**Background**

A firm rents out industrial machinery by the month to small factories. Its customers ask for a floor-standing six-axis robot arm for handling, press tending, polishing and welding. Units travel often, stand in store between hires and are taught by people new to robots. This is a mid-priced product: cost matters, but a failure during a hire costs the firm more than a somewhat dearer arm.

**Goals**

- Carry 20 kg at a reach of 1,721 mm, from the base's turning axis to the wrist centre.
- Bear load moments of 42 N m about the forearm's roll axis, 42 N m about the wrist's tilt axis and 26 N m about the tool's axis.
- Return to a taught point within ±0.1 mm.
- With a light load, reach at least 160°/s on the first three axes and 350°/s on the wrist's three.
- Turn at least 280° in all at the base, and tilt the wrist at least 90° each way.
- Survive being driven past the end of travel at teaching speed.
- Keep its position for two years without mains power.
- Let a technician change any motor on site without parting the arm's links.

**Constraints**

- 400 arms a year.
- Mass below 240 kg, for the firm's lifting gear.
- The foot fits a 420 mm square and the firm's plinths, which have four M20 anchors on a 300 mm square.
- The firm's tools fit a 63 mm register with eight M6 holes on a 36 mm circle, a 15 mm centre bore and a 6 mm dowel 25 mm from the centre.
- Two 8 mm air lines and ten signal conductors are available at the wrist.
- Supply is three-phase 380 V, 4.5 kW. The control cabinet stands apart and is a separate project.
- Protection to IP54, against grinding dust and splashes.

The designer's answer:

**What 20 kg at 1.72 m asks**

The worst pose is the arm stretched out level. A moment of 42 N m puts the load's centre 42 / (20 × 9.81) = 0.21 m beyond the wrist centre. Precision is as demanding as strength: 0.1 mm at 1,721 mm is 12 seconds of arc at the base. That calls for precision reducers, and for link joints that are centred and dowelled.

**Where the reach goes**

The shoulder sits 150 mm forward of the turning axis and 450 mm above the floor. The upper arm is 760 mm long. The forearm is 800 mm long and lies 135 mm above the elbow axis, a diagonal of 811.3 mm. The sum is 1,721.3 mm.

A forearm in line with the elbow axis would be simpler, but its roll axis would run straight into the elbow motor. The 135 mm rise takes cables over the elbow's cup, which has a radius of 92 mm, and into the forearm.

**Lifting without a balancer**

At full stretch the payload loads the shoulder with 196 N × 1.785 m = 350 N m. With the links I estimate 930 N m. A spring or gas balancer would relieve this, but it adds mass, pivots and a stored-energy hazard for hire customers. A cycloidal reducer rated at 980 N m does without one, if the estimate holds. The margin is only 5%, so every kilogram beyond the elbow counts.

**Two joints with cables through them, two with cables beside them**

At the base and at the forearm's root the harness must pass along the axis, so both have hollow cycloidal reducers with the motor alongside. At the base a 27-tooth pinion drives an 88-tooth gear at 115 mm centres, round a 55 mm cable tube. A motor on the axis would save the gears but push sixteen lines outside.

At shoulder and elbow the harness can pass beside the joint in a slack loop. There the motor lies on the axis and drives a solid reducer directly. For the same 980 N m the solid unit weighs about 15 kg against 22 kg for the hollow one.

**Six drives against their loads**

Joint torque is motor torque × ratio × efficiency, capped by the reducer.

- **Base:** 1.3 kW, 119.8:1, gives 795 N m rated. The stretched arm has an estimated 160 kg m², so the 1,500 N m peak brings it to 186°/s in about 0.4 s, the motor's own rotor included.
- **Shoulder:** 1.8 kW, 126.7:1, gives 980 N m rated and 1,650 N m peak. That leaves 720 N m above the static load.
- **Elbow:** 0.85 kW, 120:1, gives 412 N m. The payload takes 196 N × 1.025 m = 201 N m, and forearm and wrist about 150 N m.
- **Forearm roll, tilt and tool axes:** three 0.4 kW motors give 70, 63 and 33 N m against 42, 42 and 26 N m.

The peaks of the first three axes are set in the amplifiers, below what motors and reducers could give, because of the bearings. The base reducer's bearing alone carries everything above it and allows 2,450 N m of tilt. I estimate 2,410 N m with the shoulder drive at its limit. The forearm's root allows 686 N m and sees an estimated 680 N m.

**A wrist with its motors behind it**

A tool-axis motor in the wrist head would put 1.7 kg more at the far end and take two cables across the tilt axis, which none crosses now. Both wrist motors therefore lie in the fork behind the head and drive through toothed belts. Mitre gears turn the tool drive through 90°. The price is that tilting the wrist also turns the tool, which the controller must correct. Both axes use strain-wave reducers, which are small enough for the fork and head.

**Iron up to the elbow, aluminium beyond it**

Base, turret and upper arm are ductile iron. At the drives' peaks I estimate 85 to 100 MPa at the turret's ribs and the arm's cable slot. Iron endures about 145 MPa in fatigue; cast aluminium would not last there. The ribs run into the shoulder cup with 16 mm radii for the same reason. Both places still need a stress calculation that counts notches and the cast skin.

Elbow, forearm and wrist head are A356 aluminium, treated to T6. The shoulder's spare 50 N m equals 3.9 kg at 1.3 m, and an iron forearm, 2.6 times as dense, would use more than that.

At 400 a year sand casting fits. Die-casting tools of this size would not pay, and weldments would need many seams that hold grease. Casting asks for 1.5° of draft, 3 mm of stock on milled faces and a core for each hollow. The spur gears are hobbed from case-hardening steel, then hardened and ground. Cover plates and brackets are laser-cut sheet; the two wrist covers are cast.

**Stops that a beginner can hit**

The controller limits travel. Just beyond, the first five axes meet metal. At the base a cast dog strikes a lug at ±164° with 1,500 N m / 0.136 m = 11 kN. On the first three axes a nitrile pad stands 2 mm proud and is squeezed before the metal meets. The forearm has a hardened 8 mm pin in a curved groove. The tilt axis stops at 109° each way, where a flat side of the head plate meets a cast lip of the fork. Its drive's peak and the load's moment, 137 + 42 = 179 N m, press there with 179 / 0.084 = 2.1 kN, or about 5 MPa. Without the lips the head's casting would strike the round of the fork's throat at 112° or so, on a far smaller spot. The tool axis has no metal stop.

**One harness, and keeping dust out**

The harness is one piece, clamped at both ends of every twist and loop. At the base about 450 mm of it twists by up to 160° each way. That is right at the 360° a metre that robot cable allows, so its life is to be tested. O-rings and lip seals close the grease rooms, gaskets the covers, and a foam bung the forearm.

Two lithium cells of 1,650 mAh hold the encoder counts through diodes, so one can be changed while the other works.

**Putting it together and changing a motor**

The base reducer goes into the turret, and the turret onto the base. The upper arm follows with its two reducers, then the motors of the first two axes, the elbow with the roll motor in it, the elbow motor and the bench-built forearm. The harness, hanging on the rear connector plate, is drawn through the finished arm before the covers close.

The motors of the first four joints pull out with their gears. The wrist motors come out on their plates, once both covers, plugs and belt are off. Each motor holds its joint's brake, so the arm must be slung first.

**Check against the brief**

- **Reach:** met, 1,721.3 mm.
- **Payload:** to be tested. By estimate the shoulder has 5% spare at rest, and the two bearings have under 2% at the drives' peaks. Before release these loads must be reworked from weighed parts. If they run over, the arm needs lighter links or, for the bearings, lower drive peaks.
- **Wrist moments:** met by the drives, 70, 63 and 33 N m rated; the wrist's bearings and belts are to be tested.
- **Repeatability:** to be tested.
- **Speed:** to be tested. The ratios allow 186°/s or more on the first three axes and 400°/s or more on the wrist, where the tightest motor turns at 5,867 of 6,000 rpm. But raising the stretched arm at 186°/s takes 580 N m × 3.25 rad/s / 0.85 = 2.2 kW empty and 3.6 kW loaded, from a 1.8 kW motor. Empty, that leans on its short-term overload, to be checked against its torque curve at 3,927 rpm; full loads rise more slowly.
- **Travel:** met, 320° at the base against 280°, and 105° each way at the wrist against 90°.
- **Overtravel:** to be tested on five axes; missed on the tool axis, which relies on the controller. Before release the buyer must say whether the tool axis may overrun, which would wind up the tool's own hoses. If it may not, a stop that still allows its two full turns has to be worked out; the model has none. No stop is meant for a full-speed crash. The base takes about 186°/s × 0.4 s / 2 = 37° to brake, and a sinking shoulder, with 720 N m to spare, takes more, so the arm is to run only from a cabinet with safety-rated monitoring, which slows each axis to teaching speed before it can reach its stop. The braking distances, also on the spring brakes alone, are to be measured, and decide where the slowing starts.
- **Position memory:** met on paper, 3,300 mAh / 0.12 mA = 27,500 h, about three years, against 17,520 h in two.
- **Motor change:** met, with the arm slung.
- **Mass:** met, about 210 kg against 240 kg.
- **Foot, anchors, tool face and tool lines:** met; the foot is 376 mm square against 420 mm, though the connector plate stands 91 mm behind it. Its four 22 mm holes lie on the 300 mm square. The flange has the 63 mm register, eight M6 holes on 36 mm, the 15 mm bore and the 6 mm dowel hole at 25 mm. Two 8 mm air fittings and a ten-pin socket sit on the fork.
- **Supply:** the motors' ratings add up to 5.15 kW, so the cabinet must share out 4.5 kW. To be tested.
- **IP54:** to be tested.
- **Cost:** not costed; prices for reducers, motors and castings at 400 a year are needed first.

Two further weak spots remain. A damaged harness must be drawn out of the whole arm, and the forearm has two thick bosses on thin walls, to be checked for shrinkage in the first castings.

design.py (build123d, millimetres) builds the pieces and their assembly, and ends with product, the parts list, where each made piece names the folder of its shop programs. Its other words: bodies: what moves as one, the first standing still; joins: how the copies of a body hold; joints: a tree, each at 0 in the pose drawn; flexible: thin and springy; couples: gears, screws, belts and cables; cables: drawn only; order: each copy with the way it comes from, and how far; show: about six seconds of the product at work; stands: false if it is held, hung or bolted down; mounted: what a wall, door or bench holds; yearly: how many are made in a year; spec: the ratings, loads, sizes and flows of such a product; drives: what moves each axis; tools: tool points with their payload; unit: two parts of one bought reducer or screw. Part 1 of 5:

FILE: design.py
import math
from functools import cache
from types import SimpleNamespace as Sizes

from build123d import *


# ---------------------------------------------------------------- axes
SHOULDER_OFFSET, SHOULDER_HEIGHT = 150, 450
UPPER_ARM, ELBOW_RISE, FOREARM, WRIST = 760, 135, 800, 140
SHOULDER = Vector(-SHOULDER_OFFSET, 0, SHOULDER_HEIGHT)
ELBOW = SHOULDER + (0, 0, UPPER_ARM)
WRIST_CENTRE = ELBOW + (-FOREARM, 0, ELBOW_RISE)
RANGE = {1: (-160, 160), 2: (-80, 150), 3: (-100, 80), 4: (-150, 150), 5: (-105, 105), 6: (-360, 360)}
OVERRUN = {1: 4, 2: 5, 3: 5, 4: 3, 5: 4}  # degrees from the end of a range until metal meets metal

X, Y, Z = Vector(1, 0, 0), Vector(0, 1, 0), Vector(0, 0, 1)
ALONG_X, ALONG_Y, ALONG_Z = Plane.YZ, Plane((0, 0, 0), X, Y), Plane.XY
AGAINST_Y = Plane.XZ
J2_AXIS = Plane(SHOULDER, X, Y)  # in the turret
J3_AXIS = Plane(Z * UPPER_ARM, X, Y)  # in the upper arm
J4_AXIS = Plane(Z * ELBOW_RISE, Y, X)  # in the elbow housing

# ---------------------------------------------------------------- shop standards
DRAFT, STOCK, LEAD_IN = 1.5, 3, 0.5  # cast faces along the pull lean by the draft
PLAY, PRESS, SLIP = 0.04, 0.01, 0.02  # off a spigot; on a bearing's journal (k5); on its seat (H7), in which the outer ring slides
PITCH = {3: 0.5, 4: 0.7, 5: 0.8, 6: 1, 8: 1.25, 10: 1.5, 14: 1, 16: 1}  # M14 and M16 are the fine threads of fittings
PLUG_PITCH = 1  # DIN 906 taper plugs, M8 x 1 and M10 x 1
CLEAR = {3: 3.4, 4: 4.5, 5: 5.5, 6: 6.6, 8: 9, 10: 11}
HEAD = {3: 5.5, 4: 7, 5: 8.5, 6: 10, 8: 13, 10: 16}
COUNTERBORE = {4: 8, 5: 9.5, 6: 11, 10: 17.5}
WASHERS = {5: (5.3, 10, 1), 6: (6.4, 12, 1.6), 10: (10.5, 20, 2)}  # ISO 7089: bore, outside, thickness
KEYWAY = {12: (4, 1.8), 14: (5, 2.3), 22: (6, 2.8)}  # DIN 6885: width, depth in the hub
DRILL_POINT = 140
ROUNDS = {"6814": (70, 90, 10), "6809": (45, 58, 7), "6909": (45, 68, 12), "6902": (15, 28, 7),
          "J1 seal": (55, 72, 8), "J4 seal": (35, 47, 7), "J6 seal": (20, 32, 7), "130 seal": (25, 40, 7), "60 seal": (17, 30, 7)}
SHOULDER_D = {"6814": 83, "6809": 53, "6909": 62, "6902": 24}  # the bore behind a bearing's outer ring
WAVE_GAP = 1.5  # a wave washer behind each sliding ring takes up the stack and preloads it: its fitted height
WAVES = {"6814": (6, 0.8, 2.5), "6809": (4, 0.8, 2.5), "6909": (5, 0.7, 2.5), "6902": (3, 0.4, 2.2)}  # waves, strip, free height
CORD, CORD_DEPTH, CORD_WIDTH = 2, 1.55, 2.8  # O-rings and their grooves
GASKET_T, GASKET = 2, 1.7  # rubber sheet, free and squeezed
FOAM_T, FOAM = 1.5, 1  # closed-cell foam, free and squeezed down to the washers that lie in it
CLIP_BAND, CLIP_WIDTH, CLIP_TAB = 2.5, 15, 11  # harness clips
CLIP_D = {"base": 30, "arm": 25, "wrist": 20}  # each is a little tighter than its bundle


def evenly(count, first=0):
    return [first + 360 * k / count for k in range(count)]


def polar(r, angle):
    return r * math.cos(math.radians(angle)), r * math.sin(math.radians(angle))


def ring(axis, h, pcd, angles):
    """Points on a pitch circle, h along a joint's axis."""
    return [axis.from_local_coords((*polar(pcd / 2, a), h)) for a in angles]


def stop_face(axis, h, angle, distance, along):
    """A face that looks toward an angle, at a distance from a joint's axis; its origin lies along it, anticlockwise, and its x points on that way."""
    out, across = (axis.from_local_coords(polar(1, a)) - axis.origin for a in (angle, angle + math.copysign(90, along)))
    return Plane(axis.origin + axis.z_dir * h + out * distance + across * abs(along), across, out)


def tapped(points, way, m, depth, through=0, pitch=0):
    """Tapped holes; a blind one is drilled three pitches deeper."""
    pitch = pitch or PITCH[m]
    return Sizes(kind="tap", points=[Vector(p) for p in points], way=way, d=m, pitch=pitch, depth=depth, drill=round(m - pitch + 0.001, 1), drilled=through or depth + 3 * pitch, through=bool(through))


def plugged(points, way, depth, through, m=8):
    """Through holes for taper plugs."""
    return tapped(points, way, m, depth, through, PLUG_PITCH)


def port(axis, h, angle, mouth, end, m=8):
    """A plugged grease passage, drilled toward a joint's axis from the radius mouth to the radius end."""
    point, = ring(axis, h, 2 * mouth, [angle])
    passage = plugged([point], (axis.origin + axis.z_dir * h - point).normalized(), 11, mouth - end, m)
    passage.through = False  # it ends in the drill's point
    return passage


def drilled(points, way, d, depth, wide=0, sunk=0):
    """Through holes, with a counterbore or spot face if it is wide and sunk."""
    return Sizes(kind="drill", points=[Vector(p) for p in points], way=way, d=d, depth=depth, wide=wide, sunk=sunk)


def reamed(points, way, d, depth, through=False):
    """H7 holes for dowels."""
    return Sizes(kind="ream", points=[Vector(p) for p in points], way=way, d=d, depth=depth, drill=d - 0.1, drilled=depth + (0 if through else 1), through=through)


# ---------------------------------------------------------------- servo motors, flange face at z = 0
MOTOR_130 = Sizes(frame=130, corner=162, flange=14, flat=87, pcd=145, m=8, pilot=110, pilot_h=6, shaft=22, shaft_l=45, shoulder=7, end_m=6, rotor=68, brake=48, cap=84, cap_l=45, power_at=128, cord=CORD, seal="130 seal")
MOTOR_60 = Sizes(frame=60, corner=80, flange=7, flat=39, pcd=70, m=5, pilot=50, pilot_h=3, shaft=14, shaft_l=30, shoulder=4, end_m=5, rotor=28, brake=28, cap=60, cap_l=20, cord=1.5, seal="60 seal")
MOTORS = {"1300 W": (MOTOR_130, 210), "1800 W": (MOTOR_130, 210), "850 W": (MOTOR_130, 196), "400 W": (MOTOR_60, 104)}
MOTOR_BOLTS = evenly(4, 45)
SOCKET_130, SOCKET_CAP, SOCKET_60 = 80, 56, 33  # socket faces, from the motor's axis

# ---------------------------------------------------------------- reducers, output face at z = 0
# Each face ring lies between the grease and the way out: inside the screws on J1 and J2, outside them on J3, whose screw heads lie in the grease.
# The cases of J1 and J4 are painted: they are the band under the turret and the ring behind the forearm.
R1 = Sizes(ratio=36.75, carrier=166, body=250, spigot=210, flange=250, nose=13, under=50, seat=75, length=86, inside=79, race=184, ball=14, out_pcd=130, out_m=10, out_bolts=evenly(9, 30), out_dowel=10,
           case_pcd=230, case_m=8, case_bolts=evenly(16, 11.25), case_dowel=180, dowel=8, hollow=57, sleeve=76, top=100, top_d=102, top_pcd=90, top_m=5, face_ring=105, pilot=100, ways=(88, 120))
R2 = Sizes(ratio=40, carrier=160, body=190, spigot=190, flange=222, nose=10, under=46, seat=64, length=84, inside=77, race=160, ball=10, out_pcd=142, out_m=10, out_bolts=[a + b for a in evenly(4) for b in (-20, 0, 20)], out_dowel=32,
           case_pcd=206, case_m=8, case_bolts=evenly(16, 11.25), case_dowel=90, dowel=8, hollow=40, face_ring=112, module=1.5, sun=12, planet=38)
R3 = Sizes(ratio=40, carrier=118, body=136, spigot=136, flange=159, nose=10, under=41, seat=59, length=75, inside=68, race=118, ball=8, out_pcd=88, out_m=10, out_bolts=evenly(10, 18), out_dowel=180,
           case_pcd=148, case_m=6, case_bolts=evenly(16, 11.25), case_dowel=90, dowel=6, hollow=40, face_ring=104, module=1.25, sun=12, planet=36)
R4 = Sizes(ratio=27, carrier=110, body=146, spigot=116, flange=146, nose=8, under=38, seat=56, length=64, inside=51, race=106, ball=8, out_pcd=96, out_m=6, out_bolts=evenly(8, 22.5), out_dowel=90,
           case_pcd=134, case_m=6, case_bolts=evenly(8), case_dowel=67.5, dowel=6, hollow=35, sleeve=52, top=77, top_d=80, top_pcd=68, top_m=4, ways=(0, 92), port=(34, 337.5))
R5 = Sizes(ratio=80, carrier=67, body=86, spigot=40, flange=107, nose=6, under=30, seat=38, length=39, inside=36, race=67, ball=6, out_pcd=46, out_m=6, out_bolts=evenly(8, 22.5), out_dowel=90,
           case_pcd=96, case_m=5, case_bolts=evenly(8), case_dowel=112.5, dowel=4, wave=52)
R6 = Sizes(ratio=50, carrier=56, body=68, spigot=68, flange=90, nose=6, under=27, seat=37, length=54, inside=50, race=56, ball=4, out_pcd=46, out_m=5, out_bolts=evenly(4, 45), out_dowel=270,
           case_pcd=80, case_m=5, case_bolts=evenly(6, 30), case_dowel=0, dowel=4, wave=42)
PLANET_AT, PLANET_WIDTH, PLANET_SHIFT = 36, 12, -0.3
TOP_BOLTS, TUBE_BOLTS = evenly(6), evenly(4, 45)
# Each pilot is longer than its dowel stands out: a link is centred first, and then turned until the diamond pin finds its hole.
PILOT_DEPTH, WRIST_PILOT = 7, 5
DOWEL_DEPTH, DOWEL_OUT, DOWEL_LAND = {8: 10, 6: 8, 4: 6}, {8: 5, 6: 4, 4: 3}, {8: 1.2, 6: 1, 4: 0.8}
DOWEL_HEAD, DOWEL_PRESS, DOWEL_GAP = 1, 0.02, 0.3  # the head is so much wider than the p6 shank; it stands so far off the floor of its hole

# ---------------------------------------------------------------- stops
# J1 to J3 have their stops outside the joints, where they are seen and reached. Each pad is sunk in a seat that leaves it room to bulge.
# It is squeezed by a fifth, to about 5 MPa; then the metal beside it meets, and bears the drive's peak: 11, 18 and 12 kN, at 70, 45 and 50 MPa.
STOP_PAD = Sizes(width=14, length=25, t=10, sunk=8, room=3.5)
PAD_SEAT = STOP_PAD.width + 2 * STOP_PAD.room
# On J4 a hardened pin in the reducer's case meets the ends of a groove in the adaptor, which fit it closely: 3.4 kN bend it with 290 MPa and press them with 450.
STOP_PIN = Sizes(d=8, length=16, out=6.5, r=62, angle=292.5, groove=8.5, depth=6)

# ---------------------------------------------------------------- gears
BACKLASH = 0.08
GEAR_1 = Sizes(module=2, teeth=88, start=8, end=24, boss=112, bore=58, shoulder=76, journal_at=28, bearing="6814", reducer=R1, grip=17)
GEAR_4 = Sizes(module=1.5, teeth=72, start=3, end=15, boss=88, bore=38, shoulder=50, journal_at=20, bearing="6809", reducer=R4, grip=10)
GEAR_RECESS, RELIEF, UNDERCUT = 2, (7, 3), 0.4  # the relief counts from the floor of a pinion's bore
PINION_1 = Sizes(module=2, teeth=27, shift=0, motor=MOTOR_130, hub=36, hub_end=33, start=33, end=55, seat=49)
PINION_2 = Sizes(module=R2.module, teeth=R2.sun, shift=-PLANET_SHIFT, motor=MOTOR_130, hub=36, hub_end=50, start=71, end=85, seat=85, neck=15)
PINION_3 = Sizes(module=R3.module, teeth=R3.sun, shift=-PLANET_SHIFT, motor=MOTOR_130, hub=36, hub_end=50, start=71, end=85, seat=85, neck=12.5)
PINION_4 = Sizes(module=1.5, teeth=28, shift=0, motor=MOTOR_60, hub=26, hub_end=21, start=21, end=39, seat=34)
J1_CENTRES = GEAR_1.module * (GEAR_1.teeth + PINION_1.teeth) / 2
J4_CENTRES, J4_MOTOR_ANGLE = GEAR_4.module * (GEAR_4.teeth + PINION_4.teeth) / 2, 200
MITRE = Sizes(module=1.5, teeth=25, face=8, back=33, toe=14.3, hub=28, bore=12, key=(18, 30), shim=0.5, washer=(16, 2), end_m=4)
TUBE_1 = Sizes(d=55, bore=47, flange=76, flange_t=6, pcd=66, length=178, ring_at=8, tip=51.2)
TUBE_4 = Sizes(d=35, bore=30, flange=58, flange_t=4, pcd=48, length=121, ring_at=8, tip=32)
SEAL_LEAD, SEAL_BLEND, BORE_EDGE = 20, 3, 0.3  # each tube enters its lip seal with the lead-in of DIN 3760: angle, and radius onto the track
BUSH_WALL, BUSH_LENGTH, BUSH_LIP = 2, 12, 2  # a nylon bush in each mouth of the tubes, no wider than their tips

# ---------------------------------------------------------------- base
FOOT, FOOT_T, FOOT_CORNER, FOOT_RELIEF = 376, 22, 10, 100
ANCHOR_PITCH, DOWEL_SPAN, DOWEL_X = 300, 348, 103
CONE_FOOT_R, CONE_TOP_R, CONE_TOP, BASE_WALL = 182, 135, 144, 10
J1_SEAT, J1_PAD_R, J1_UNDER, J1_RECESS = 146, 84, 122, PILOT_DEPTH + 2  # old grease gathers under the pilot
DRAIN_AT, DRAIN_FACE, DRAIN_RIB, EARTH_ANGLE = 135, 143, 22, -30
FLOOR_HOLE, FLOOR_RECESS, FLOOR_AT, FLOOR_PCD, FLOOR_T = 296, 326, 6, 310, 2
BOX_HALF, BOX_BOTTOM, BOX_TOP, BOX_BACK, BOX_SLOPE, BOX_BLEND, FOOT_BLEND = 113, 14, 192, 274, (157, 195), 20, 6
PORT_HALF, PORT_Z, PORT_RIM = 90, (36, 170), 12
LUG_R, LUG_TOP, LUG_ANGLES = (129, 143), 217, (163, 180)  # the lug stands clear of the reducer's case, and so runs a little down the cone
LUG_CUT = J1_SEAT + R1.nose - 2  # down to here the lug's inner face is milled, 4 clear of the reducer's case
BASE_RUN, BASE_CLIP_X = 64, 180  # the harness's height in the base, and the place of its clip
PLATE_T, PLATE_HALF, PLATE_Z = 4, 108, (17, 189)
PLATE_SCREWS = [(y, z) for y in (-99, 99) for z in (27, 103, 179)] + [(-37, 27), (-37, 179)]
BOX_SIDE = Plane((0, BOX_HALF, BOX_BOTTOM), X, (0, *polar(1, DRAFT)))  # the far wall, which leans in
BASE = Sizes(
    anchors=drilled([(x * ANCHOR_PITCH / 2, y * ANCHOR_PITCH / 2, FOOT_T) for x in (-1, 1) for y in (-1, 1)], -Z, 22, FOOT_T, 33, 2),
    dowels=reamed([(x * DOWEL_X, y * DOWEL_SPAN / 2, 0) for x in (-1, 1) for y in (-1, 1)], Z, 10, FOOT_T, True),
    carrier=drilled(ring(ALONG_Z, J1_SEAT, R1.out_pcd, R1.out_bolts), -Z, CLEAR[R1.out_m], J1_SEAT - J1_UNDER),
    pin=reamed(ring(ALONG_Z, J1_SEAT, R1.out_pcd, [R1.out_dowel]), -Z, R1.dowel, DOWEL_DEPTH[R1.dowel]),
    tube=tapped(ring(ALONG_Z, J1_UNDER, TUBE_1.pcd, TUBE_BOLTS), Z, 4, 10),
    floor=tapped(ring(ALONG_Z, FLOOR_AT, FLOOR_PCD, evenly(6, 30)), Z, 4, 8),
    plate=tapped([(BOX_BACK, y, z) for y, z in PLATE_SCREWS], -X, 5, 9),
    drain=port(ALONG_Z, DRAIN_AT, 90, DRAIN_FACE, TUBE_1.d / 2 + 10, 10),
    air=tapped([BOX_SIDE.from_local_coords((235, -h)) for h in (42, 66)], -BOX_SIDE.z_dir, 14, 10, 10),
    user=tapped([BOX_SIDE.from_local_coords((235, -94))], -BOX_SIDE.z_dir, 16, 10, 10),
    earth=tapped(ring(ALONG_Z, J1_UNDER, R1.out_pcd, [EARTH_ANGLE]), Z, 6, 11),
    tooling=plugged(ring(ALONG_Z, CONE_TOP, 208, evenly(4, 45)), -Z, 12, 12),  # they hold the casting on the mill, and lie under the reducer
    **{f"{name}_{side}": tapped([(s * x, -way.Y * FOOT / 2, 11) for x in places for s in (-1, 1)], way, m, depth)
       for name, places, m, depth in (("lifting", [131], 10, 20), ("small", [73, 93, 113], 4, 6)) for side, way in (("near", Y), ("far", -Y))})

# ---------------------------------------------------------------- turret
DRUM_R, DRUM_BOTTOM, DRUM_TOP, DRUM_WALL = 131, J1_SEAT + R1.seat, 291, 12
J1_BORE_END, J1_LEDGE = J1_SEAT + R1.length + 2, 247
J1_GEAR_AT = J1_SEAT + R1.top
J1_BEARING_AT = J1_GEAR_AT + GEAR_1.journal_at
J1_SEAL_AT, SEAL_BOSS_R, SEAL_BOSS_TOP = 288, 43, 298
J1_MOTOR_AT, BLOCK_HALF, BLOCK_BOTTOM, PINION_ROOM_R = 305, 66, 239, 36
GATE_FLAT = 278  # up to here the block's end is milled, where the gate was
J1_MOTOR_AXIS = Plane((J1_CENTRES, 0, 0), X, Z)
MARK_R, MARK_ANGLES = 144, (152, 176)
# The J1 dog is cast under the motor block, and its milled faces meet the ends of the base's lug
DOG_1 = Sizes(bottom=177, angles=(LUG_ANGLES[1] - 360 + RANGE[1][1] + OVERRUN[1], LUG_ANGLES[0] - RANGE[1][1] - OVERRUN[1]), stock=1.5)  # degrees of stock
DOG_1_FACES = [stop_face(ALONG_Z, DOG_1.bottom + STOP_PAD.length / 2, angle + 90 * side, 0, -side * sum(LUG_R) / 2) for side, angle in zip((-1, 1), DOG_1.angles)]
CUP_R, CUP_IN_R, CUP_LIP, CUP_END, CUP_RAMP = 127, 115, -57, 124, (410, 345)
J2_MOTOR_AT, J2_SEAT, J2_BOSS_R, J2_HOLE_R, CUP_WEB = 40, 76, 90, 42, (43, 58)
CUP_RIBS, CUP_RIB_T, CUP_RIB_END, VENT_BOSS = (90, 270), 10, 0, (24, 5)
J2_PORT, PORT_RIB = (67, 322), 20  # place along the axis, and angle
STAND, STAND_FAR, STAND_RIB = [(-193, 243), (-76, 243), (-76, 380), (-246, 380), (-246, 345)], 80, 14  # the ribs end upright under the cup, with no feather edge
STAND_BLEND = 16  # inside the pocket, both ribs run into the cup with this radius
STAND_HEEL = Sizes(x=-134, width=24, blend=12)  # the far rib runs on below the stand's floor, and meets it with a radius
EAR_R, EAR_ANGLES, EAR_T = 149, (57, 92), 12
BRIDGE = Sizes(t=3, half=48, width=70, top=351, foot=22, bend=3, arch=21, arch_top=311, arch_r=16, hole=56, screws=[(-28, -62), (28, -62), (-13, 62), (13, 62)])
# The J2 dog stands on a boss behind the cup, and its two faces meet the upper arm's leaning sides. Its x points away from J2
DOG_2 = Sizes(t=25, side=120, lean=10.5, face=(52, 98), pad=72, back=174, back_half=42, holes_at=160, screw_y=11, dowel_y=31, m=10, dowel=10, dowel_depth=15, slip=0.1)
DOG_2_AXIS = Plane(SHOULDER + Y * CUP_END, J2_AXIS.from_local_coords(polar(1, 90 - sum(RANGE[2]) / 2)) - SHOULDER, Y)
DOG_2_SLANT = (RANGE[2][1] - RANGE[2][0]) / 2 + OVERRUN[2] - 90 - DOG_2.lean
DOG_2_FACES = [stop_face(ALONG_Z, DOG_2.t / 2, 180 - side * DOG_2_SLANT, -DOG_2.side, -side * DOG_2.pad) for side in (-1, 1)]
DOG_BOSS = Sizes(foot=50, knee=84, neck=102, rib=9, clear=6)  # beyond its neck it keeps clear of the arm, but for a rib to the cup
DOG_WEB = Sizes(length=32, blend=10)  # the boss's back runs into the drum's top with a radius
TURRET = Sizes(
    dog=tapped([DOG_2_AXIS.from_local_coords((DOG_2.holes_at, side * DOG_2.screw_y)) for side in (-1, 1)], -Y, DOG_2.m, 23),
    dog_pins=reamed([DOG_2_AXIS.from_local_coords((DOG_2.holes_at, side * DOG_2.dowel_y)) for side in (-1, 1)], -Y, DOG_2.dowel, DOG_2.dowel_depth),
    case=tapped(ring(ALONG_Z, DRUM_BOTTOM, R1.case_pcd, R1.case_bolts), Z, R1.case_m, 17),
    case_pin=reamed(ring(ALONG_Z, DRUM_BOTTOM, R1.case_pcd, [R1.case_dowel]), Z, R1.dowel, DOWEL_DEPTH[R1.dowel]),
    motor_1=tapped(ring(J1_MOTOR_AXIS, J1_MOTOR_AT, MOTOR_130.pcd, MOTOR_BOLTS), -Z, MOTOR_130.m, 18),
    bridge=tapped([(x, y, DRUM_TOP) for x, y in BRIDGE.screws], -Z, 5, 6.5),
    grease_1=plugged(ring(ALONG_Z, DRUM_TOP, 152, (90, 270)), -Z, DRUM_WALL, DRUM_WALL),
    grease_2=port(J2_AXIS, *J2_PORT, CUP_R - 0.5, J2_HOLE_R - 1, 10),
    motor_2=tapped(ring(J2_AXIS, J2_MOTOR_AT, MOTOR_130.pcd, MOTOR_BOLTS), Y, MOTOR_130.m, 18),
    carrier=drilled(ring(J2_AXIS, J2_MOTOR_AT, R2.out_pcd, R2.out_bolts), Y, CLEAR[R2.out_m], J2_SEAT - J2_MOTOR_AT, COUNTERBORE[R2.out_m], 11),
    pin=reamed(ring(J2_AXIS, J2_SEAT, R2.out_pcd, [R2.out_dowel]), -Y, R2.dowel, DOWEL_DEPTH[R2.dowel]),
    vents=drilled(ring(J2_AXIS, CUP_WEB[0] - VENT_BOSS[1], 208, (70, 190, 305)), Y, 6.6, CUP_WEB[1] - CUP_WEB[0] + VENT_BOSS[1]),
    bracket=tapped([(x, CUP_LIP, z) for x in (-162, -127) for z in (254, 294)], Y, 6, 8))

# ---------------------------------------------------------------- upper arm, from the shoulder axis
ARM_PARTING, ARM_WALL, ARM_CHAMFER = 150, 7, 10
# height, half width, inner face, outer face
ARM_ROWS = [(0, 124, 116, 189), (76, 108, 111, 190), (152, 94, 106, 190), (228, 86, 102, 187), (304, 82, 99, 183), (380, 79, 97, 182),
            (456, 77, 97, 184), (532, 76, 100, 188), (608, 76, 105, 194), (684, 79, 112, 199), (UPPER_ARM, 88, 120, 201)]
HUB_2_FACE, HUB_2_R, HUB_2_STEP, HUB_2_FLOOR, HUB_2_SOLID = 127, 130, 82, 177, 122  # the arm is solid as far up as the dog meets it
J2_CASE_SEAT = J2_SEAT + R2.seat
J3_SEAT = 88
J3_CASE_SEAT = J3_SEAT + R3.seat
HUB_3_R, HUB_3_STEP, HUB_3_FLOOR = 94, 84, 189
WINDOW, WINDOW_AT, WINDOW_CORNER = (76, 122), 399, 20
SCOOP_FACE, SCOOP_R, SCOOP_ANGLES, SCOOP_WALL, SCOOP_GUSSET = 96, (131, 175), (52, 110), 6.5, 22
SCOOP_END = HUB_2_FACE + 4
SLOT_FLOOR = SCOOP_END - ARM_WALL  # the slot ends inside the scoop, so the arm's side keeps its full wall beyond it
COLLAR_FACE, COLLAR, COLLAR_FOOT, COLLAR_AT, COLLAR_WALL, COLLAR_RIB = 85, (102, 48), (132, 62), 638, 7, 7
ARM_RUN, ARM_CLIP_SEAT = -48, 165  # the harness's place in the arm
ARM = Sizes(
    clips=tapped([(ARM_RUN + CLIP_D["arm"] / 2 + CLIP_TAB, ARM_CLIP_SEAT, WINDOW_AT + z) for z in (-38, 38)], Y, 6, 9),
    earth=tapped([(12, ARM_CLIP_SEAT, WINDOW_AT - 20)], Y, 6, 11),  # its seat is faced, and left bare
    case_2=tapped(ring(ALONG_Y, J2_CASE_SEAT, R2.case_pcd, R2.case_bolts), Y, R2.case_m, 20),
    pin_2=reamed(ring(ALONG_Y, J2_CASE_SEAT, R2.case_pcd, [R2.case_dowel]), Y, R2.dowel, DOWEL_DEPTH[R2.dowel]),
    case_3=tapped(ring(J3_AXIS, J3_CASE_SEAT, R3.case_pcd, R3.case_bolts), Y, R3.case_m, 16),
    pin_3=reamed(ring(J3_AXIS, J3_CASE_SEAT, R3.case_pcd, [R3.case_dowel]), Y, R3.dowel, DOWEL_DEPTH[R3.dowel]),
    grease_2=plugged(ring(ALONG_Y, ARM_ROWS[0][3], 90, (45, 135)), -Y, 12, 12),
    grease_3=plugged(ring(J3_AXIS, ARM_ROWS[-1][3], 60, (225, 315)), -Y, 12, 12))

# ---------------------------------------------------------------- elbow housing, from the elbow axis
ELBOW_CUP_R, ELBOW_CUP_IN_R, ELBOW_LIP, ELBOW_STEP, ELBOW_END, ELBOW_SKIRT = 91, 84, -28, 118, 141, (81.5, 88)
J3_MOTOR_AT = J3_SEAT - (J2_SEAT - J2_MOTOR_AT)
J3_BOSS_R, J3_HOLE_R, ELBOW_WEB, J3_PORT = 66, 26, 80, (77.5, 0)
SKIRT_CUT = J3_SEAT + R3.under - R3.case_m - 5  # down to here the skirt is bored, 2 clear of the reducer's flange and screws
# The cup is squared off in front and behind. The milled ends of these two lugs meet the step of the upper arm
LUG_3 = Sizes(start=-20, cut=104, face=(22, 80), pad=54, span=70, tool=10,
              angles=(270 - RANGE[3][1] - OVERRUN[3], 270 - RANGE[3][0] + OVERRUN[3]))
LUG_3_CAST = HUB_3_STEP + STOCK + (ELBOW_END + STOCK) * math.tan(math.radians(DRAFT))  # from the axis to a lug's face, at the parting
LUG_3_FACES = [stop_face(AGAINST_Y, STOP_PAD.length / 2 + 1 - ELBOW_END, angle, HUB_3_STEP, side * LUG_3.pad) for side, angle in zip((-1, 1), LUG_3.angles)]
# The rear lug carries the clip that ends the J3 loop
LOOP_FACE = stop_face(AGAINST_Y, 0, LUG_3.angles[1], LUG_3_CAST, 58)
LOOP_SEAT = Plane(LOOP_FACE.origin, LOOP_FACE.x_dir, LOOP_FACE.z_dir + Y * math.tan(math.radians(DRAFT)))
J4_FACE, BARREL_R, BARREL_NOSE_R, HOOD_WALL, HOOD_START, HOOD_END, HOOD_EDGE = -154, 78, 74, 7, -68, 62, 27
J4_SEAT = J4_FACE - R4.seat
J4_GEAR_AT = J4_SEAT + R4.top
J4_BEARING_AT = J4_GEAR_AT + GEAR_4.journal_at
J4_SEAL_AT, J4_MOTOR_AT, J4_ROOM_R, J4_ROOM, J4_POCKET = -102, -93, 60, (-143, -115), 42
J4_MOTOR_AXIS = Plane(ring(J4_AXIS, 0, 2 * J4_CENTRES, [J4_MOTOR_ANGLE])[0], Y, X)
J4_BLOCK, J4_BLOCK_FACE, J4_BLOCK_HALF, J4_GREASE = -148, -105, 33, (-129, 90)
NECK, NECK_SIDES, NECK_RIB = [(-136, 64), (-82, -34), (78, 30), (50, 135), (-136, 135)], (-26, 72), 12
PADS, PAD_SIZE, PAD_TOP = (-135, 16), (24, 56), ELBOW_RISE + 82
ELBOW_CLIP_X = 44  # behind the J4 motor, where a driver reaches it
ELBOW_HOLES = Sizes(
    motor_3=tapped(ring(ALONG_Y, J3_MOTOR_AT, MOTOR_130.pcd, MOTOR_BOLTS), Y, MOTOR_130.m, 18),
    carrier=drilled(ring(ALONG_Y, J3_MOTOR_AT + 7, R3.out_pcd, R3.out_bolts), Y, CLEAR[R3.out_m], J3_SEAT - J3_MOTOR_AT - 7, WASHERS[R3.out_m][1] + 1, 12),
    pin=reamed(ring(ALONG_Y, J3_SEAT, R3.out_pcd, [R3.out_dowel]), -Y, R3.dowel, DOWEL_DEPTH[R3.dowel]),
    case=tapped(ring(J4_AXIS, J4_FACE, R4.case_pcd, R4.case_bolts), X, R4.case_m, 14),
    case_pin=reamed(ring(J4_AXIS, J4_FACE, R4.case_pcd, [R4.case_dowel]), X, R4.dowel, DOWEL_DEPTH[R4.dowel]),
    motor_4=tapped(ring(J4_MOTOR_AXIS, J4_MOTOR_AT, MOTOR_60.pcd, MOTOR_BOLTS), -X, MOTOR_60.m, 14),
    grease=plugged([(J4_GREASE[0], J4_BLOCK_FACE, J4_GREASE[1])], Y, 10, 72),
    vent=plugged([(J4_GREASE[0], NECK_SIDES[1], J4_GREASE[1])], -Y, 10, 40),
    grease_3=port(ALONG_Y, *J3_PORT, ELBOW_CUP_R - 1, R3.hollow / 2 + 3),
    clip=tapped([(ELBOW_CLIP_X, CLIP_D["wrist"] / 2 + CLIP_BAND, ELBOW_RISE - CLIP_D["wrist"] / 2 - CLIP_TAB)], Y, 6, 12, 64),
    loop_clip=tapped([LOOP_SEAT.from_local_coords((0, -CLIP_D["arm"] / 2 - CLIP_TAB))], -LOOP_SEAT.z_dir, 6, 10),
    pads=tapped([(x, y, PAD_TOP) for x in PADS for y in (-18, 18)], -Z, 6, 7))

# ---------------------------------------------------------------- forearm, from the wrist centre
# An adaptor inside the root takes the screws out to a circle that a straight driver reaches along the tube
ADAPTOR = Sizes(d=136, play=0.12, t=10, bore=72, pcd=124, m=6, bolts=evenly(8, 22.5), dowel=90)
ROOT_SEAT = FOREARM + J4_SEAT - ADAPTOR.t
ROOT_FACE, ROOT_FRONT, ROOT_R, TUBE_WALL = ROOT_SEAT + ADAPTOR.t + PILOT_DEPTH, 565, 72, 7
TUBE_ROWS = [(54.5, 258), (50, 410), (47, ROOT_FRONT)]  # radius, place
RIB_T, RIB_START, RIB_BLEND = 12, 452, 500
BACK_FACE = Sizes(d=44, pcd=155, at=ROOT_FRONT + 1.5, width=4)  # the seats of the root's screws are faced from behind with a T-slot cutter
FORK = Sizes(half=66, level=130, back=258, back_half=57, corner=20)
FORK_RIM, RIM_WIDTH, CHEEK_IN, CHEEK_SEAT, FORK_WALL = 80, 10, 55, 66, 7
THROAT, LIP = [(70, 22, 40), (83, 49, 4)], (80, 94)  # half of the wall behind the head; where its lip starts and ends, along the head plate's side
LEDGE, LEDGE_IN, LEDGE_X, LEDGE_HALF, HATCH_X, HATCH_HALF = 60, 47, (75, 240), 47, (84, 234), 34
PLUG_NOTCHES, NOTCH_DEPTH = {"far": (158, 213), "near": (104, 150)}, 51  # each motor's plugs are reached from the other motor's belt well
HAND_HOLE = Sizes(x=360, z=-8, d=50, pad=64, face=55)  # in the far side of the tube, for the clip
HAND_AXIS = Plane((HAND_HOLE.x, 0, HAND_HOLE.z), X, Y)
COVER_TOP, COVER_FLAT, COVER_LAND, COVER_WALL = 102, Sizes(half=31, level=130, back=228, back_half=27, corner=8), 3, 4.5
COVER_BLEND = 14
COVER_SCREWS = [(-60.5, 0), (252.5, 0), (64, -60.5), (64, 60.5), (202, -55.5), (202, 55.5)]
COVER_DIMPLES, DIMPLE_D, DIMPLE_FLOOR = [(-56, -14), (-56, 14)], 7, 5.5
BELT_PITCH, BELT_WIDTH, BELT_AT, BELT_BACK, BELT_PLD, BELT_TOOTH = 5, 9, 80, 1.7, 0.57, (3.05, 2.06)  # HTD 5M
GROOVE, GROOVE_DEPTH, GROOVE_TIP = 3.3, 2.2, 0.48  # HTD 5M
MOTOR_TEETH, DRIVEN_TEETH, PULLEY_FLANGE, PULLEY_AT, PULLEY_END, WASHER_T = 20, 22, 40, 77, 90.5, 1.5
BELT_LENGTH = {5: 340, 6: 500}
BELT_CENTRES = {j: (length - BELT_PITCH * (MOTOR_TEETH + DRIVEN_TEETH) / 2) / 2 for j, length in BELT_LENGTH.items()}
MOTOR_PLATE = Sizes(length=78, height=93, t=5, screw_x=26, screw_z=39, travel=4)
# The tool's air and signal lines end on a plate in the fork's roof, which lifts off and is piped and wired outside
PORTS_X, PORT_PITCH, PORT_PAD, PORT_MARGIN, PORT_DEPTH = 206, 24, 66, 2, 16
PORT_PLATE = Sizes(size=(60, 84), corner=6, t=4, opening=(34, 68), screws=[(x, y) for x in (-23.5, 23.5) for y in (-33, 33)])
PORT_FACE = Plane((PORTS_X, 0, PORT_PAD), X, Z)
PORT_HOLES = Sizes(air=tapped([(0, side * PORT_PITCH, PORT_PLATE.t) for side in (-1, 1)], -Z, 14, PORT_PLATE.t, PORT_PLATE.t), user=tapped([(0, 0, PORT_PLATE.t)], -Z, 16, PORT_PLATE.t, PORT_PLATE.t))
SIDES = {"far": (ALONG_Y, 5), "near": (AGAINST_Y, 6)}
FORK_HOLES = {side: Sizes(
    cheek=tapped(ring(axis, CHEEK_SEAT, R5.case_pcd, R5.case_bolts), -axis.z_dir, R5.case_m, CHEEK_SEAT - CHEEK_IN, CHEEK_SEAT - CHEEK_IN),
    plate=tapped([axis.from_local_coords((BELT_CENTRES[j] + x * MOTOR_PLATE.screw_x, z * MOTOR_PLATE.screw_z, LEDGE)) for x in (-1, 1) for z in (-1, 1)], -axis.z_dir, 5, LEDGE - LEDGE_IN, LEDGE - LEDGE_IN),
    cover=tapped([axis.from_local_coords((x, z, FORK_RIM)) for x, z in COVER_SCREWS], -axis.z_dir, 4, 10)) for side, (axis, j) in SIDES.items()}
FORK_HOLES["far"].pin = reamed(ring(ALONG_Y, CHEEK_SEAT, R5.case_pcd, [R5.case_dowel]), -Y, R5.dowel, DOWEL_DEPTH[R5.dowel])
ROOT = Sizes(
    carrier=drilled(ring(ALONG_X, ROOT_SEAT, ADAPTOR.pcd, ADAPTOR.bolts), -X, CLEAR[ADAPTOR.m], ROOT_SEAT - BACK_FACE.at),
    pin=reamed(ring(ALONG_X, ROOT_SEAT, ADAPTOR.pcd, [ADAPTOR.dowel]), -X, R4.dowel, DOWEL_DEPTH[R4.dowel]),
    clip=tapped([(HAND_HOLE.x, -CLIP_D["wrist"] / 2 - CLIP_BAND, -CLIP_D["wrist"] / 2 - CLIP_TAB)], -Y, 6, 12),
    ports=tapped([PORT_FACE.from_local_coords(place) for place in PORT_PLATE.screws], -Z, 4, 14, 14))
ADAPTOR_HOLES = Sizes(  # z counts from the reducer's output face
    carrier=drilled(ring(ALONG_Z, -ADAPTOR.t, R4.out_pcd, R4.out_bolts), Z, CLEAR[R4.out_m], ADAPTOR.t, COUNTERBORE[R4.out_m], 6.2),
    forearm=tapped(ring(ALONG_Z, -ADAPTOR.t, ADAPTOR.pcd, ADAPTOR.bolts), Z, ADAPTOR.m, ADAPTOR.t + PILOT_DEPTH, ADAPTOR.t + PILOT_DEPTH),
    forearm_pin=reamed(ring(ALONG_Z, -ADAPTOR.t, ADAPTOR.pcd, [ADAPTOR.dowel]), Z, R4.dowel + DOWEL_HEAD, DOWEL_OUT[R4.dowel] + DOWEL_GAP),
    pin=reamed(ring(ALONG_Z, 0, R4.out_pcd, [R4.out_dowel]), -Z, R4.dowel, ADAPTOR.t, True))

# ---------------------------------------------------------------- wrist head, from the wrist centre
HEAD_HALF, HEAD_R, HEAD_FRONT, HEAD_RECESS = 52, 56, -75, 90
J5_SEAT = CHEEK_SEAT - R5.under
J5_UNDER, HEAD_ROOM_R, HEAD_BORE = 28, 41, 76
HOUSING = Sizes(spigot=60, nose=34, seat=42, flange=80, flange_end=50, pcd=70, bolts=evenly(6, 30), shoulder=50, journal_at=57, end=76, bearings=(42, 69))
RING_START, RING_SPIGOT = 56, R5.body - 2 * PLAY
HEAD_PLATE = Sizes(t=12, r=51, half=41, corner=9, spigot=3, screw_y=32, screw_z=47)
HEAD_PLATE_FACE = HEAD_FRONT - HEAD_PLATE.t
J6_SEAT = HEAD_PLATE_FACE - R6.seat
HEAD_SCREWS = [(y * HEAD_PLATE.screw_y, z * HEAD_PLATE.screw_z) for y in (-1, 1) for z in (-1, 1)]
HEAD_HOLES = Sizes(
    carrier=drilled(ring(ALONG_Y, J5_SEAT, R5.out_pcd, R5.out_bolts), -Y, CLEAR[R5.out_m], J5_SEAT - J5_UNDER),
    pin=reamed(ring(ALONG_Y, J5_SEAT, R5.out_pcd, [R5.out_dowel]), -Y, R5.dowel, DOWEL_DEPTH[R5.dowel]),
    housing=tapped(ring(AGAINST_Y, HOUSING.seat, HOUSING.pcd, HOUSING.bolts), Y, 4, 9.5),
    plate=tapped([(HEAD_FRONT, y, z) for y, z in HEAD_SCREWS], X, 6, 14),
    grease=plugged([(HEAD_R + 2.4, 0, 0)], -X, 10, 20),
    outlet=plugged([(-62, 0, HEAD_R + 1)], -Z, 10, 24))
HEAD_PLATE_HOLES = Sizes(
    corners=drilled([(HEAD_PLATE_FACE, y, z) for y, z in HEAD_SCREWS], X, CLEAR[6], HEAD_PLATE.t, COUNTERBORE[6], 4),
    case=tapped(ring(ALONG_X, HEAD_PLATE_FACE, R6.case_pcd, R6.case_bolts), X, R6.case_m, HEAD_PLATE.t, HEAD_PLATE.t),
    pin=reamed(ring(ALONG_X, HEAD_PLATE_FACE, R6.case_pcd, [R6.case_dowel]), X, R6.dowel, DOWEL_DEPTH[R6.dowel]))
FLANGE = Sizes(d=63, t=WRIST + J6_SEAT, recess=WRIST_PILOT, bore=15, pcd=36, dowel_r=25)
FLANGE_HOLES = Sizes(
    tool=tapped(ring(ALONG_Z, 0, FLANGE.pcd, evenly(8, 22.5)), Z, 6, 10),
    dowel=reamed(ring(ALONG_Z, 0, 2 * FLANGE.dowel_r, [90]), Z, 6, 8),
    carrier=drilled(ring(ALONG_Z, 0, R6.out_pcd, R6.out_bolts), Z, CLEAR[R6.out_m], FLANGE.t, COUNTERBORE[R6.out_m], 5.5),
    pin=reamed(ring(ALONG_Z, FLANGE.t, R6.out_pcd, [R6.out_dowel]), -Z, R6.dowel, DOWEL_DEPTH[R6.dowel]))
SHAFT = Sizes(collar=ROUNDS["J6 seal"][0], shoulder=18.5, key=(77, 89), spacer=19)

# ---------------------------------------------------------------- harness
# Each cable's diameter, and its place across the bundle, which is packed anew where cables leave it. All are robot cables, rated for a twist of 360 degrees a metre.
CABLE_D = {"J1 power": 9, "J2 power": 9, "J3 power": 9, "J4 power": 6, "J5 power": 6, "J6 power": 6, **{f"J{j} encoder": 5.5 for j in RANGE}, "air 1": 8, "air 2": 8, "user": 6, "earth": 4}
LAY = {"base": {"J1 power": (2.4, 10.6), "J1 encoder": (12.6, 1.3), "J2 power": (-8.6, -6.7), "J2 encoder": (-9.8, 8), "J3 power": (-1.5, -1.2), "J3 encoder": (-3.1, 5.9),
                "J4 power": (3.7, -6.6), "J4 encoder": (9, -8.9), "J5 power": (6.8, -1.5), "J5 encoder": (11.9, -4.2), "J6 power": (9.3, 6.2), "J6 encoder": (4, 3.5),
                "air 1": (-1.5, -11.3), "air 2": (-11.3, 1.4), "user": (-5.1, 11.3), "earth": (4.8, -12.4)},
       "arm": {"J3 power": (-7.3, 4.6), "J3 encoder": (-10, -2.6), "J4 power": (-2, 9.9), "J4 encoder": (3.8, 9.6), "J5 power": (-2.3, -9.8), "J5 encoder": (3.5, -9.8),
               "J6 power": (3.7, -2.7), "J6 encoder": (8, -6.6), "air 1": (8.9, 2), "air 2": (-3.3, -2.9), "user": (2.2, 4.1), "earth": (-7.1, -8.5)},
       "wrist": {"J5 power": (-5.7, -4.1), "J5 encoder": (0, -7.2), "J6 power": (0, -1.5), "J6 encoder": (5.7, -4), "air 1": (5.5, 2.8), "air 2": (-5.5, 2.8), "user": (0, 7.1)}}
SPREAD = 1.35  # the bridge's grommet holds the cables this much further apart
BUNG = Sizes(d=96, t=10, at=295, spread=1.8)  # it lies beyond the forearm's clip, where the cables no longer twist
CABLE_SQUEEZE = 0.5  # the holes of grommet and bung are so much tighter than their cables


def in_tube(name, spread=1):
    """Where a cable rises through J1."""
    y, x = LAY["base"][name]
    return x * spread, y * spread


def in_bung(name):
    """Where a cable passes the bung, in the forearm's y and z."""
    y, z = LAY["wrist"][name]
    return y * BUNG.spread, z * BUNG.spread


# ================================================================ features
def upward(face):
    return face if face.normal_at().Z > 0 else -face


def outline(corners):
    """A face through corners (u, v); a third number rounds that corner."""
    with BuildSketch() as sketch:
        Polygon(*[c[:2] for c in corners], align=None)
        for u, v, r in [c for c in corners if len(c) == 3]:
            fillet(sketch.vertices().sort_by_distance((u, v, 0))[0], r)
    return upward(sketch.sketch.face())


def oblong(u0, u1, v0, v1, r=0):
    return outline([(u, v, r)[:3 if r else 2] for u, v in ((u0, v0), (u1, v0), (u1, v1), (u0, v1))])


def centred(size, r, middle=(0, 0)):
    (width, height), (u, v) = size, middle
    return oblong(u - width / 2, u + width / 2, v - height / 2, v + height / 2, r)


def both_sides(corners):
    """A face whose other half is the mirror of these corners."""
    return outline(corners + [(x, -y, *rest) for x, y, *rest in corners[::-1]])


def sector(radii, angles, r=0):
    """A piece of a ring, with rounded corners."""
    first, last = angles
    with BuildSketch() as sketch:
        with BuildLine():
            arcs = [CenterArc((0, 0), radius, first, last - first) for radius in radii]
            Line(arcs[0] @ 0, arcs[1] @ 0)
            Line(arcs[0] @ 1, arcs[1] @ 1)
        make_face()
        if r:
            fillet(sketch.vertices(), r)
    return upward(sketch.sketch.face())


def turn(corners, axis=ALONG_Z, mode=Mode.ADD):
    """Revolves a half section (radius, place along the axis)."""
    section = corners if isinstance(corners, Face) else outline(corners)
    revolve(Plane(axis.origin, axis.x_dir, -axis.y_dir) * section, Axis(axis.origin, axis.z_dir), mode=mode)


def prism(face, plane, start, end, mode=Mode.ADD, taper=0):
    """Extrudes a face from start to end along the plane's normal."""
    extrude(plane.offset(start) * face, amount=abs(end - start), dir=plane.z_dir * math.copysign(1, end - start), taper=taper, mode=mode)


def drafted(face, plane, start, end, mode=Mode.ADD):
    """A prism that narrows both ways from the parting, which is the plane."""
    with BuildPart() as both:
        for side in (start, end):
            extrude(plane * (face if side > 0 else -face), amount=abs(side), taper=DRAFT)
    add(both.part, mode=mode)


def disc(d, start, end, axis=ALONG_Z, mode=Mode.ADD):
    turn([(0, start), (d / 2, start), (d / 2, end), (0, end)], axis, mode)


def bore(d, mouth, floor, axis=ALONG_Z, lead=LEAD_IN):
    """A machined seat with a lead-in at its mouth."""
    inward = math.copysign(lead, floor - mouth)
    turn([(0, mouth), (d / 2 + lead, mouth), (d / 2, mouth + inward), (d / 2, floor), (0, floor)], axis, Mode.SUBTRACT)


def cut_holes(*groups):
    for h in groups:
        if h.kind == "drill":
            steps = [(h.wide, h.sunk)] * bool(h.wide) + [(h.d, h.depth + 1)]
        elif h.kind == "ream" or h.through and h.drilled <= h.depth:
            steps = [(h.d, h.depth + 1)]
        else:
            steps = [(h.d, h.depth), (h.drill, h.drilled)]
        section, top = [(0, -0.5)], -0.5
        for d, depth in steps:
            section += [(d / 2, top), (d / 2, depth)]
            top = depth
        point = 0 if h.kind == "drill" or h.through else h.drill / 2 / math.tan(math.radians(DRILL_POINT / 2))
        with BuildPart() as cutter:
            turn(section + [(0, top + point)])
        with Locations(*[Plane(p, z_dir=h.way).location for p in h.points]):
            add(cutter.part, mode=Mode.SUBTRACT)


def plain_holes(pcd, angles, d, start, end):
    """Holes of a bought piece, along its z."""
    with Locations(*ring(ALONG_Z, (start + end) / 2, pcd, angles)):
        Cylinder(d / 2, abs(end - start), mode=Mode.SUBTRACT)


def ring_groove(cord):
    """Width and depth of the groove for an O-ring."""
    return CORD_WIDTH * cord / CORD, CORD_DEPTH * cord / CORD


def turned(axis, angle):
    """A joint's axis, with its x at an angle."""
    return Plane(axis.origin, axis.from_local_coords(polar(1, angle)) - axis.origin, axis.z_dir)


def bearing_seat(name, mouth, floor, axis=ALONG_Z):
    bore(ROUNDS[name][1] + SLIP, mouth, floor, axis)


def across_stop(face, start, end, sunk, out, corner=0):
    """A cut in a stop's face as seen along its joint's axis: from start to end along the face, and from sunk below it to out above it."""
    return Plane(face.origin, face.x_dir, face.x_dir.cross(face.z_dir)) * oblong(start, end, -sunk, out, corner)


def port_rib(axis, place, radii, web):
    """The rib on a cup's web in which a grease passage runs."""
    h, angle = place
    prism(oblong(*radii, -PORT_RIB / 2, PORT_RIB / 2), turned(axis, angle), web - 1, h + 9, Mode.SUBTRACT, DRAFT)


def motor_seat(motor, axis, face, way):
    """The pilot bore, and the step round it that takes the O-ring."""
    width, depth = ring_groove(motor.cord)
    disc(motor.pilot + 2 * width, face - way, face + way * depth, axis, Mode.SUBTRACT)
    bore(motor.pilot, face + way * depth, face + way * (motor.pilot_h + 1), axis, 0.3)


def flank(module, teeth, shift, backlash):
    """Radii and half angles of an involute tooth, from root to tip."""
    pitch, alpha = module * teeth / 2, math.radians(20)
    base, root, tip = pitch * math.cos(alpha), pitch - (1.25 - shift) * module, pitch + (1 + shift) * module
    involute = lambda r: math.tan(a := math.acos(min(base / r, 1))) - a
    half = (math.pi * module / 2 + 2 * shift * module * math.tan(alpha) - backlash) / (2 * pitch) + involute(pitch)
    low = max(base, root)
    return [(r, math.degrees(half - involute(r))) for r in [root] * (root < base) + [low, (2 * low + tip) / 3, tip]]

def gear_face(module, teeth, shift=0):
    """A spur gear with a tooth on +x."""
    side = flank(module, teeth, shift, BACKLASH)
    (root, foot), (tip, land), step = side[0], side[-1], 360 / teeth
    edges = []
    for a in evenly(teeth):
        for way in (-1, 1):
            points = [polar(r, a + way * half) for r, half in side]
            edges += [Edge.make_line(*points[:2])] * (len(points) > 3) + [Edge.make_three_point_arc(*points[-3:])]
        edges.append(Edge.make_three_point_arc(*[polar(tip, a + k * land) for k in (-1, 0, 1)]))
        edges.append(Edge.make_three_point_arc(*[polar(root, a + b) for b in (foot, step / 2, step - foot)]))
    return upward(Face(Wire(edges)))


def keyway(shaft, start, end):
    width, depth = KEYWAY[shaft]
    prism(oblong(0, shaft / 2 + depth, -width / 2, width / 2), ALONG_Z, start, end, Mode.SUBTRACT)


def key(shaft, start, end, mode=Mode.ADD):
    """A DIN 6885 A key on the +x side of a shaft along z."""
    width, depth = KEYWAY[shaft]
    with BuildSketch() as sketch:
        with Locations((0, (start + end) / 2)):
            SlotOverall(end - start, width - PLAY * (mode == Mode.ADD), rotation=90)
    prism(sketch.sketch.face(), ALONG_X, shaft / 2 + depth - 0.3 - width, shaft / 2 + depth - 0.3, mode)


# ================================================================ castings: skin and room as cast, then the machining
def box_side(inset):
    """The rear box seen from the side."""
    low, high = BOX_SLOPE
    return outline([(0, BOX_BOTTOM + inset), (BOX_BACK + STOCK, BOX_BOTTOM + inset), (BOX_BACK + STOCK, BOX_TOP - inset), (high + inset / 2, BOX_TOP - inset, 6), (low + inset / 2, CONE_TOP - inset, 6), (0, CONE_TOP - inset)])


@cache
def base_skin():
    with BuildPart() as box:
        prism(oblong(60, BOX_BACK + 20, -BOX_HALF, BOX_HALF, 4), ALONG_Z, BOX_BOTTOM, BOX_TOP + 1, taper=DRAFT)
        prism(box_side(0), AGAINST_Y, -BOX_HALF - 1, BOX_HALF + 1, Mode.INTERSECT)
        lean = (CONE_FOOT_R - CONE_TOP_R) / (CONE_TOP - FOOT_T)
        turn([(0, BOX_BOTTOM), (CONE_FOOT_R + lean * (FOOT_T - BOX_BOTTOM) - 0.3, BOX_BOTTOM), (CONE_TOP_R - 0.3, CONE_TOP), (0, CONE_TOP)])
        fillet(box.edges().filter_by(GeomType.HYPERBOLA), BOX_BLEND)
    with BuildPart() as skin:
        drafted(oblong(-FOOT / 2, FOOT / 2, -FOOT / 2, FOOT / 2, FOOT_CORNER), ALONG_Z.offset(BOX_BOTTOM), -STOCK - BOX_BOTTOM, FOOT_T - BOX_BOTTOM)
        chamfer(skin.edges().group_by(Axis.Z)[-1], 1)
        prism(outline([(-FOOT_RELIEF - 4, -STOCK - 1), (FOOT_RELIEF + 4, -STOCK - 1), (FOOT_RELIEF - 3, STOCK), (3 - FOOT_RELIEF, STOCK)]), ALONG_X, -FOOT, FOOT, Mode.SUBTRACT)
        turn([(0, FOOT_T - 1), (CONE_FOOT_R + 4, FOOT_T - 1), (CONE_FOOT_R + 4, FOOT_T), (CONE_FOOT_R, FOOT_T, 5), (CONE_TOP_R, CONE_TOP, 1), (J1_PAD_R + 2, CONE_TOP), (J1_PAD_R, J1_SEAT + STOCK), (0, J1_SEAT + STOCK)])
        add(box.part)
        blend = [(BOX_HALF + 8, FOOT_T - 1), (BOX_HALF + 8, FOOT_T), (BOX_HALF, FOOT_T, FOOT_BLEND), (BOX_HALF - 2, FOOT_T + 10)]
        prism(outline(blend + [(-y, *rest) for y, *rest in blend[::-1]]), ALONG_X, BOX_HALF, FOOT / 2 - 2)
        prism(oblong(-DRAIN_RIB / 2, DRAIN_RIB / 2, CONE_TOP_R - 10, DRAIN_FACE + 0.5, 3), ALONG_Z, DRAIN_AT - 18, CONE_TOP, taper=DRAFT)
        (inner, outer), (first, last) = LUG_R, LUG_ANGLES
        loft([ALONG_Z.offset(z) * sector((inner - STOCK - lean, outer + lean), (first - 0.45 * lean, last + 0.45 * lean), 2) for z, lean in ((CONE_TOP - 34, 2), (LUG_TOP, 0))])
    return skin.part


@cache
def base_room():
    """Cone and box are hollow, open below and behind"""
    with BuildPart() as box:
        prism(oblong(60, BOX_BACK - PORT_RIM - 3, 9 - BOX_HALF, BOX_HALF - 9, 8), ALONG_Z, BOX_BOTTOM, BOX_TOP, taper=DRAFT)
        prism(box_side(9), AGAINST_Y, -BOX_HALF, BOX_HALF, Mode.INTERSECT)
        disc(2 * J1_PAD_R + 24, J1_UNDER - 10, BOX_TOP, mode=Mode.SUBTRACT)
    roof, hole = CONE_TOP - 12, TUBE_1.d / 2 - 4
    with BuildPart() as room:
        turn([(0, -STOCK), (FLOOR_HOLE / 2, -STOCK), (FLOOR_HOLE / 2, FOOT_T + 2, 3), (CONE_FOOT_R - BASE_WALL - 2, FOOT_T + 2, 5), (CONE_TOP_R - BASE_WALL + 4, roof, 8), (J1_PAD_R + 8, roof, 6),
              (J1_PAD_R - 4, J1_UNDER - STOCK, 4), (hole, J1_UNDER - STOCK), (hole, J1_SEAT + STOCK), (0, J1_SEAT + STOCK)])
        add(box.part)
        prism(oblong(-DRAIN_RIB / 2, DRAIN_RIB / 2, J1_PAD_R - 5, DRAIN_FACE), ALONG_Z, CONE_TOP, DRAIN_AT - 10, Mode.SUBTRACT, DRAFT)
        prism(oblong(-PORT_HALF, PORT_HALF, *PORT_Z, 10), ALONG_X, BOX_BACK - 30, BOX_BACK + STOCK)
    return room.part


def make_base():
    with BuildPart() as base:
        add(base_skin())
        add(base_room(), mode=Mode.SUBTRACT)
        disc(2 * FOOT, -STOCK - 1, 0, mode=Mode.SUBTRACT)
        disc(FLOOR_RECESS, -1, FLOOR_AT, mode=Mode.SUBTRACT)
        disc(2 * J1_PAD_R + 10, J1_UNDER - STOCK - 1, J1_UNDER, mode=Mode.SUBTRACT)
        disc(2 * J1_PAD_R + 10, J1_SEAT, J1_SEAT + STOCK + 1, mode=Mode.SUBTRACT)
        bore(R1.pilot, J1_SEAT, J1_SEAT - J1_RECESS)
        prism(sector((LUG_R[0] - 4 * STOCK, LUG_R[0]), (LUG_ANGLES[0] - 5, LUG_ANGLES[1] + 5)), ALONG_Z, LUG_CUT, LUG_TOP + 1, Mode.SUBTRACT)
        bore(TUBE_1.d, J1_UNDER, J1_SEAT, lead=1)
        prism(oblong(-FOOT, FOOT, 0, 2 * BOX_TOP), ALONG_X, BOX_BACK, BOX_BACK + 20, Mode.SUBTRACT)
        cut_holes(*vars(BASE).values())
    return base.part


def stand_pocket():
    """The pocket between the two ribs under the shoulder cup."""
    (front, floor), (back, _), (_, top), *_ = STAND
    with BuildPart() as pocket:
        prism(outline([(front - 90, floor + STAND_RIB), (back - STAND_RIB, floor + STAND_RIB), (back - STAND_RIB, top + 5), (front - 90, top + 5)]), AGAINST_Y, STAND_RIB - STAND_FAR, -CUP_LIP - STAND_RIB)
        fillet(pocket.edges().filter_by(Axis.X), 4)
        turn(oblong(CUP_R - 1, 3 * CUP_R, CUP_LIP + STAND_RIB, STAND_FAR - STAND_RIB, STAND_BLEND), J2_AXIS, Mode.INTERSECT)
    return pocket.part


def rim_ramp():
    """What the shoulder cup lacks on the motor's side: its rim runs back to the middle plane above the stand."""
    high, low = CUP_RAMP
    return outline([(CUP_LIP - 20, low - 24), (CUP_LIP - 1, low - 1), (0, high, 60), (0, SHOULDER_HEIGHT + 200), (CUP_LIP - 20, SHOULDER_HEIGHT + 200)])
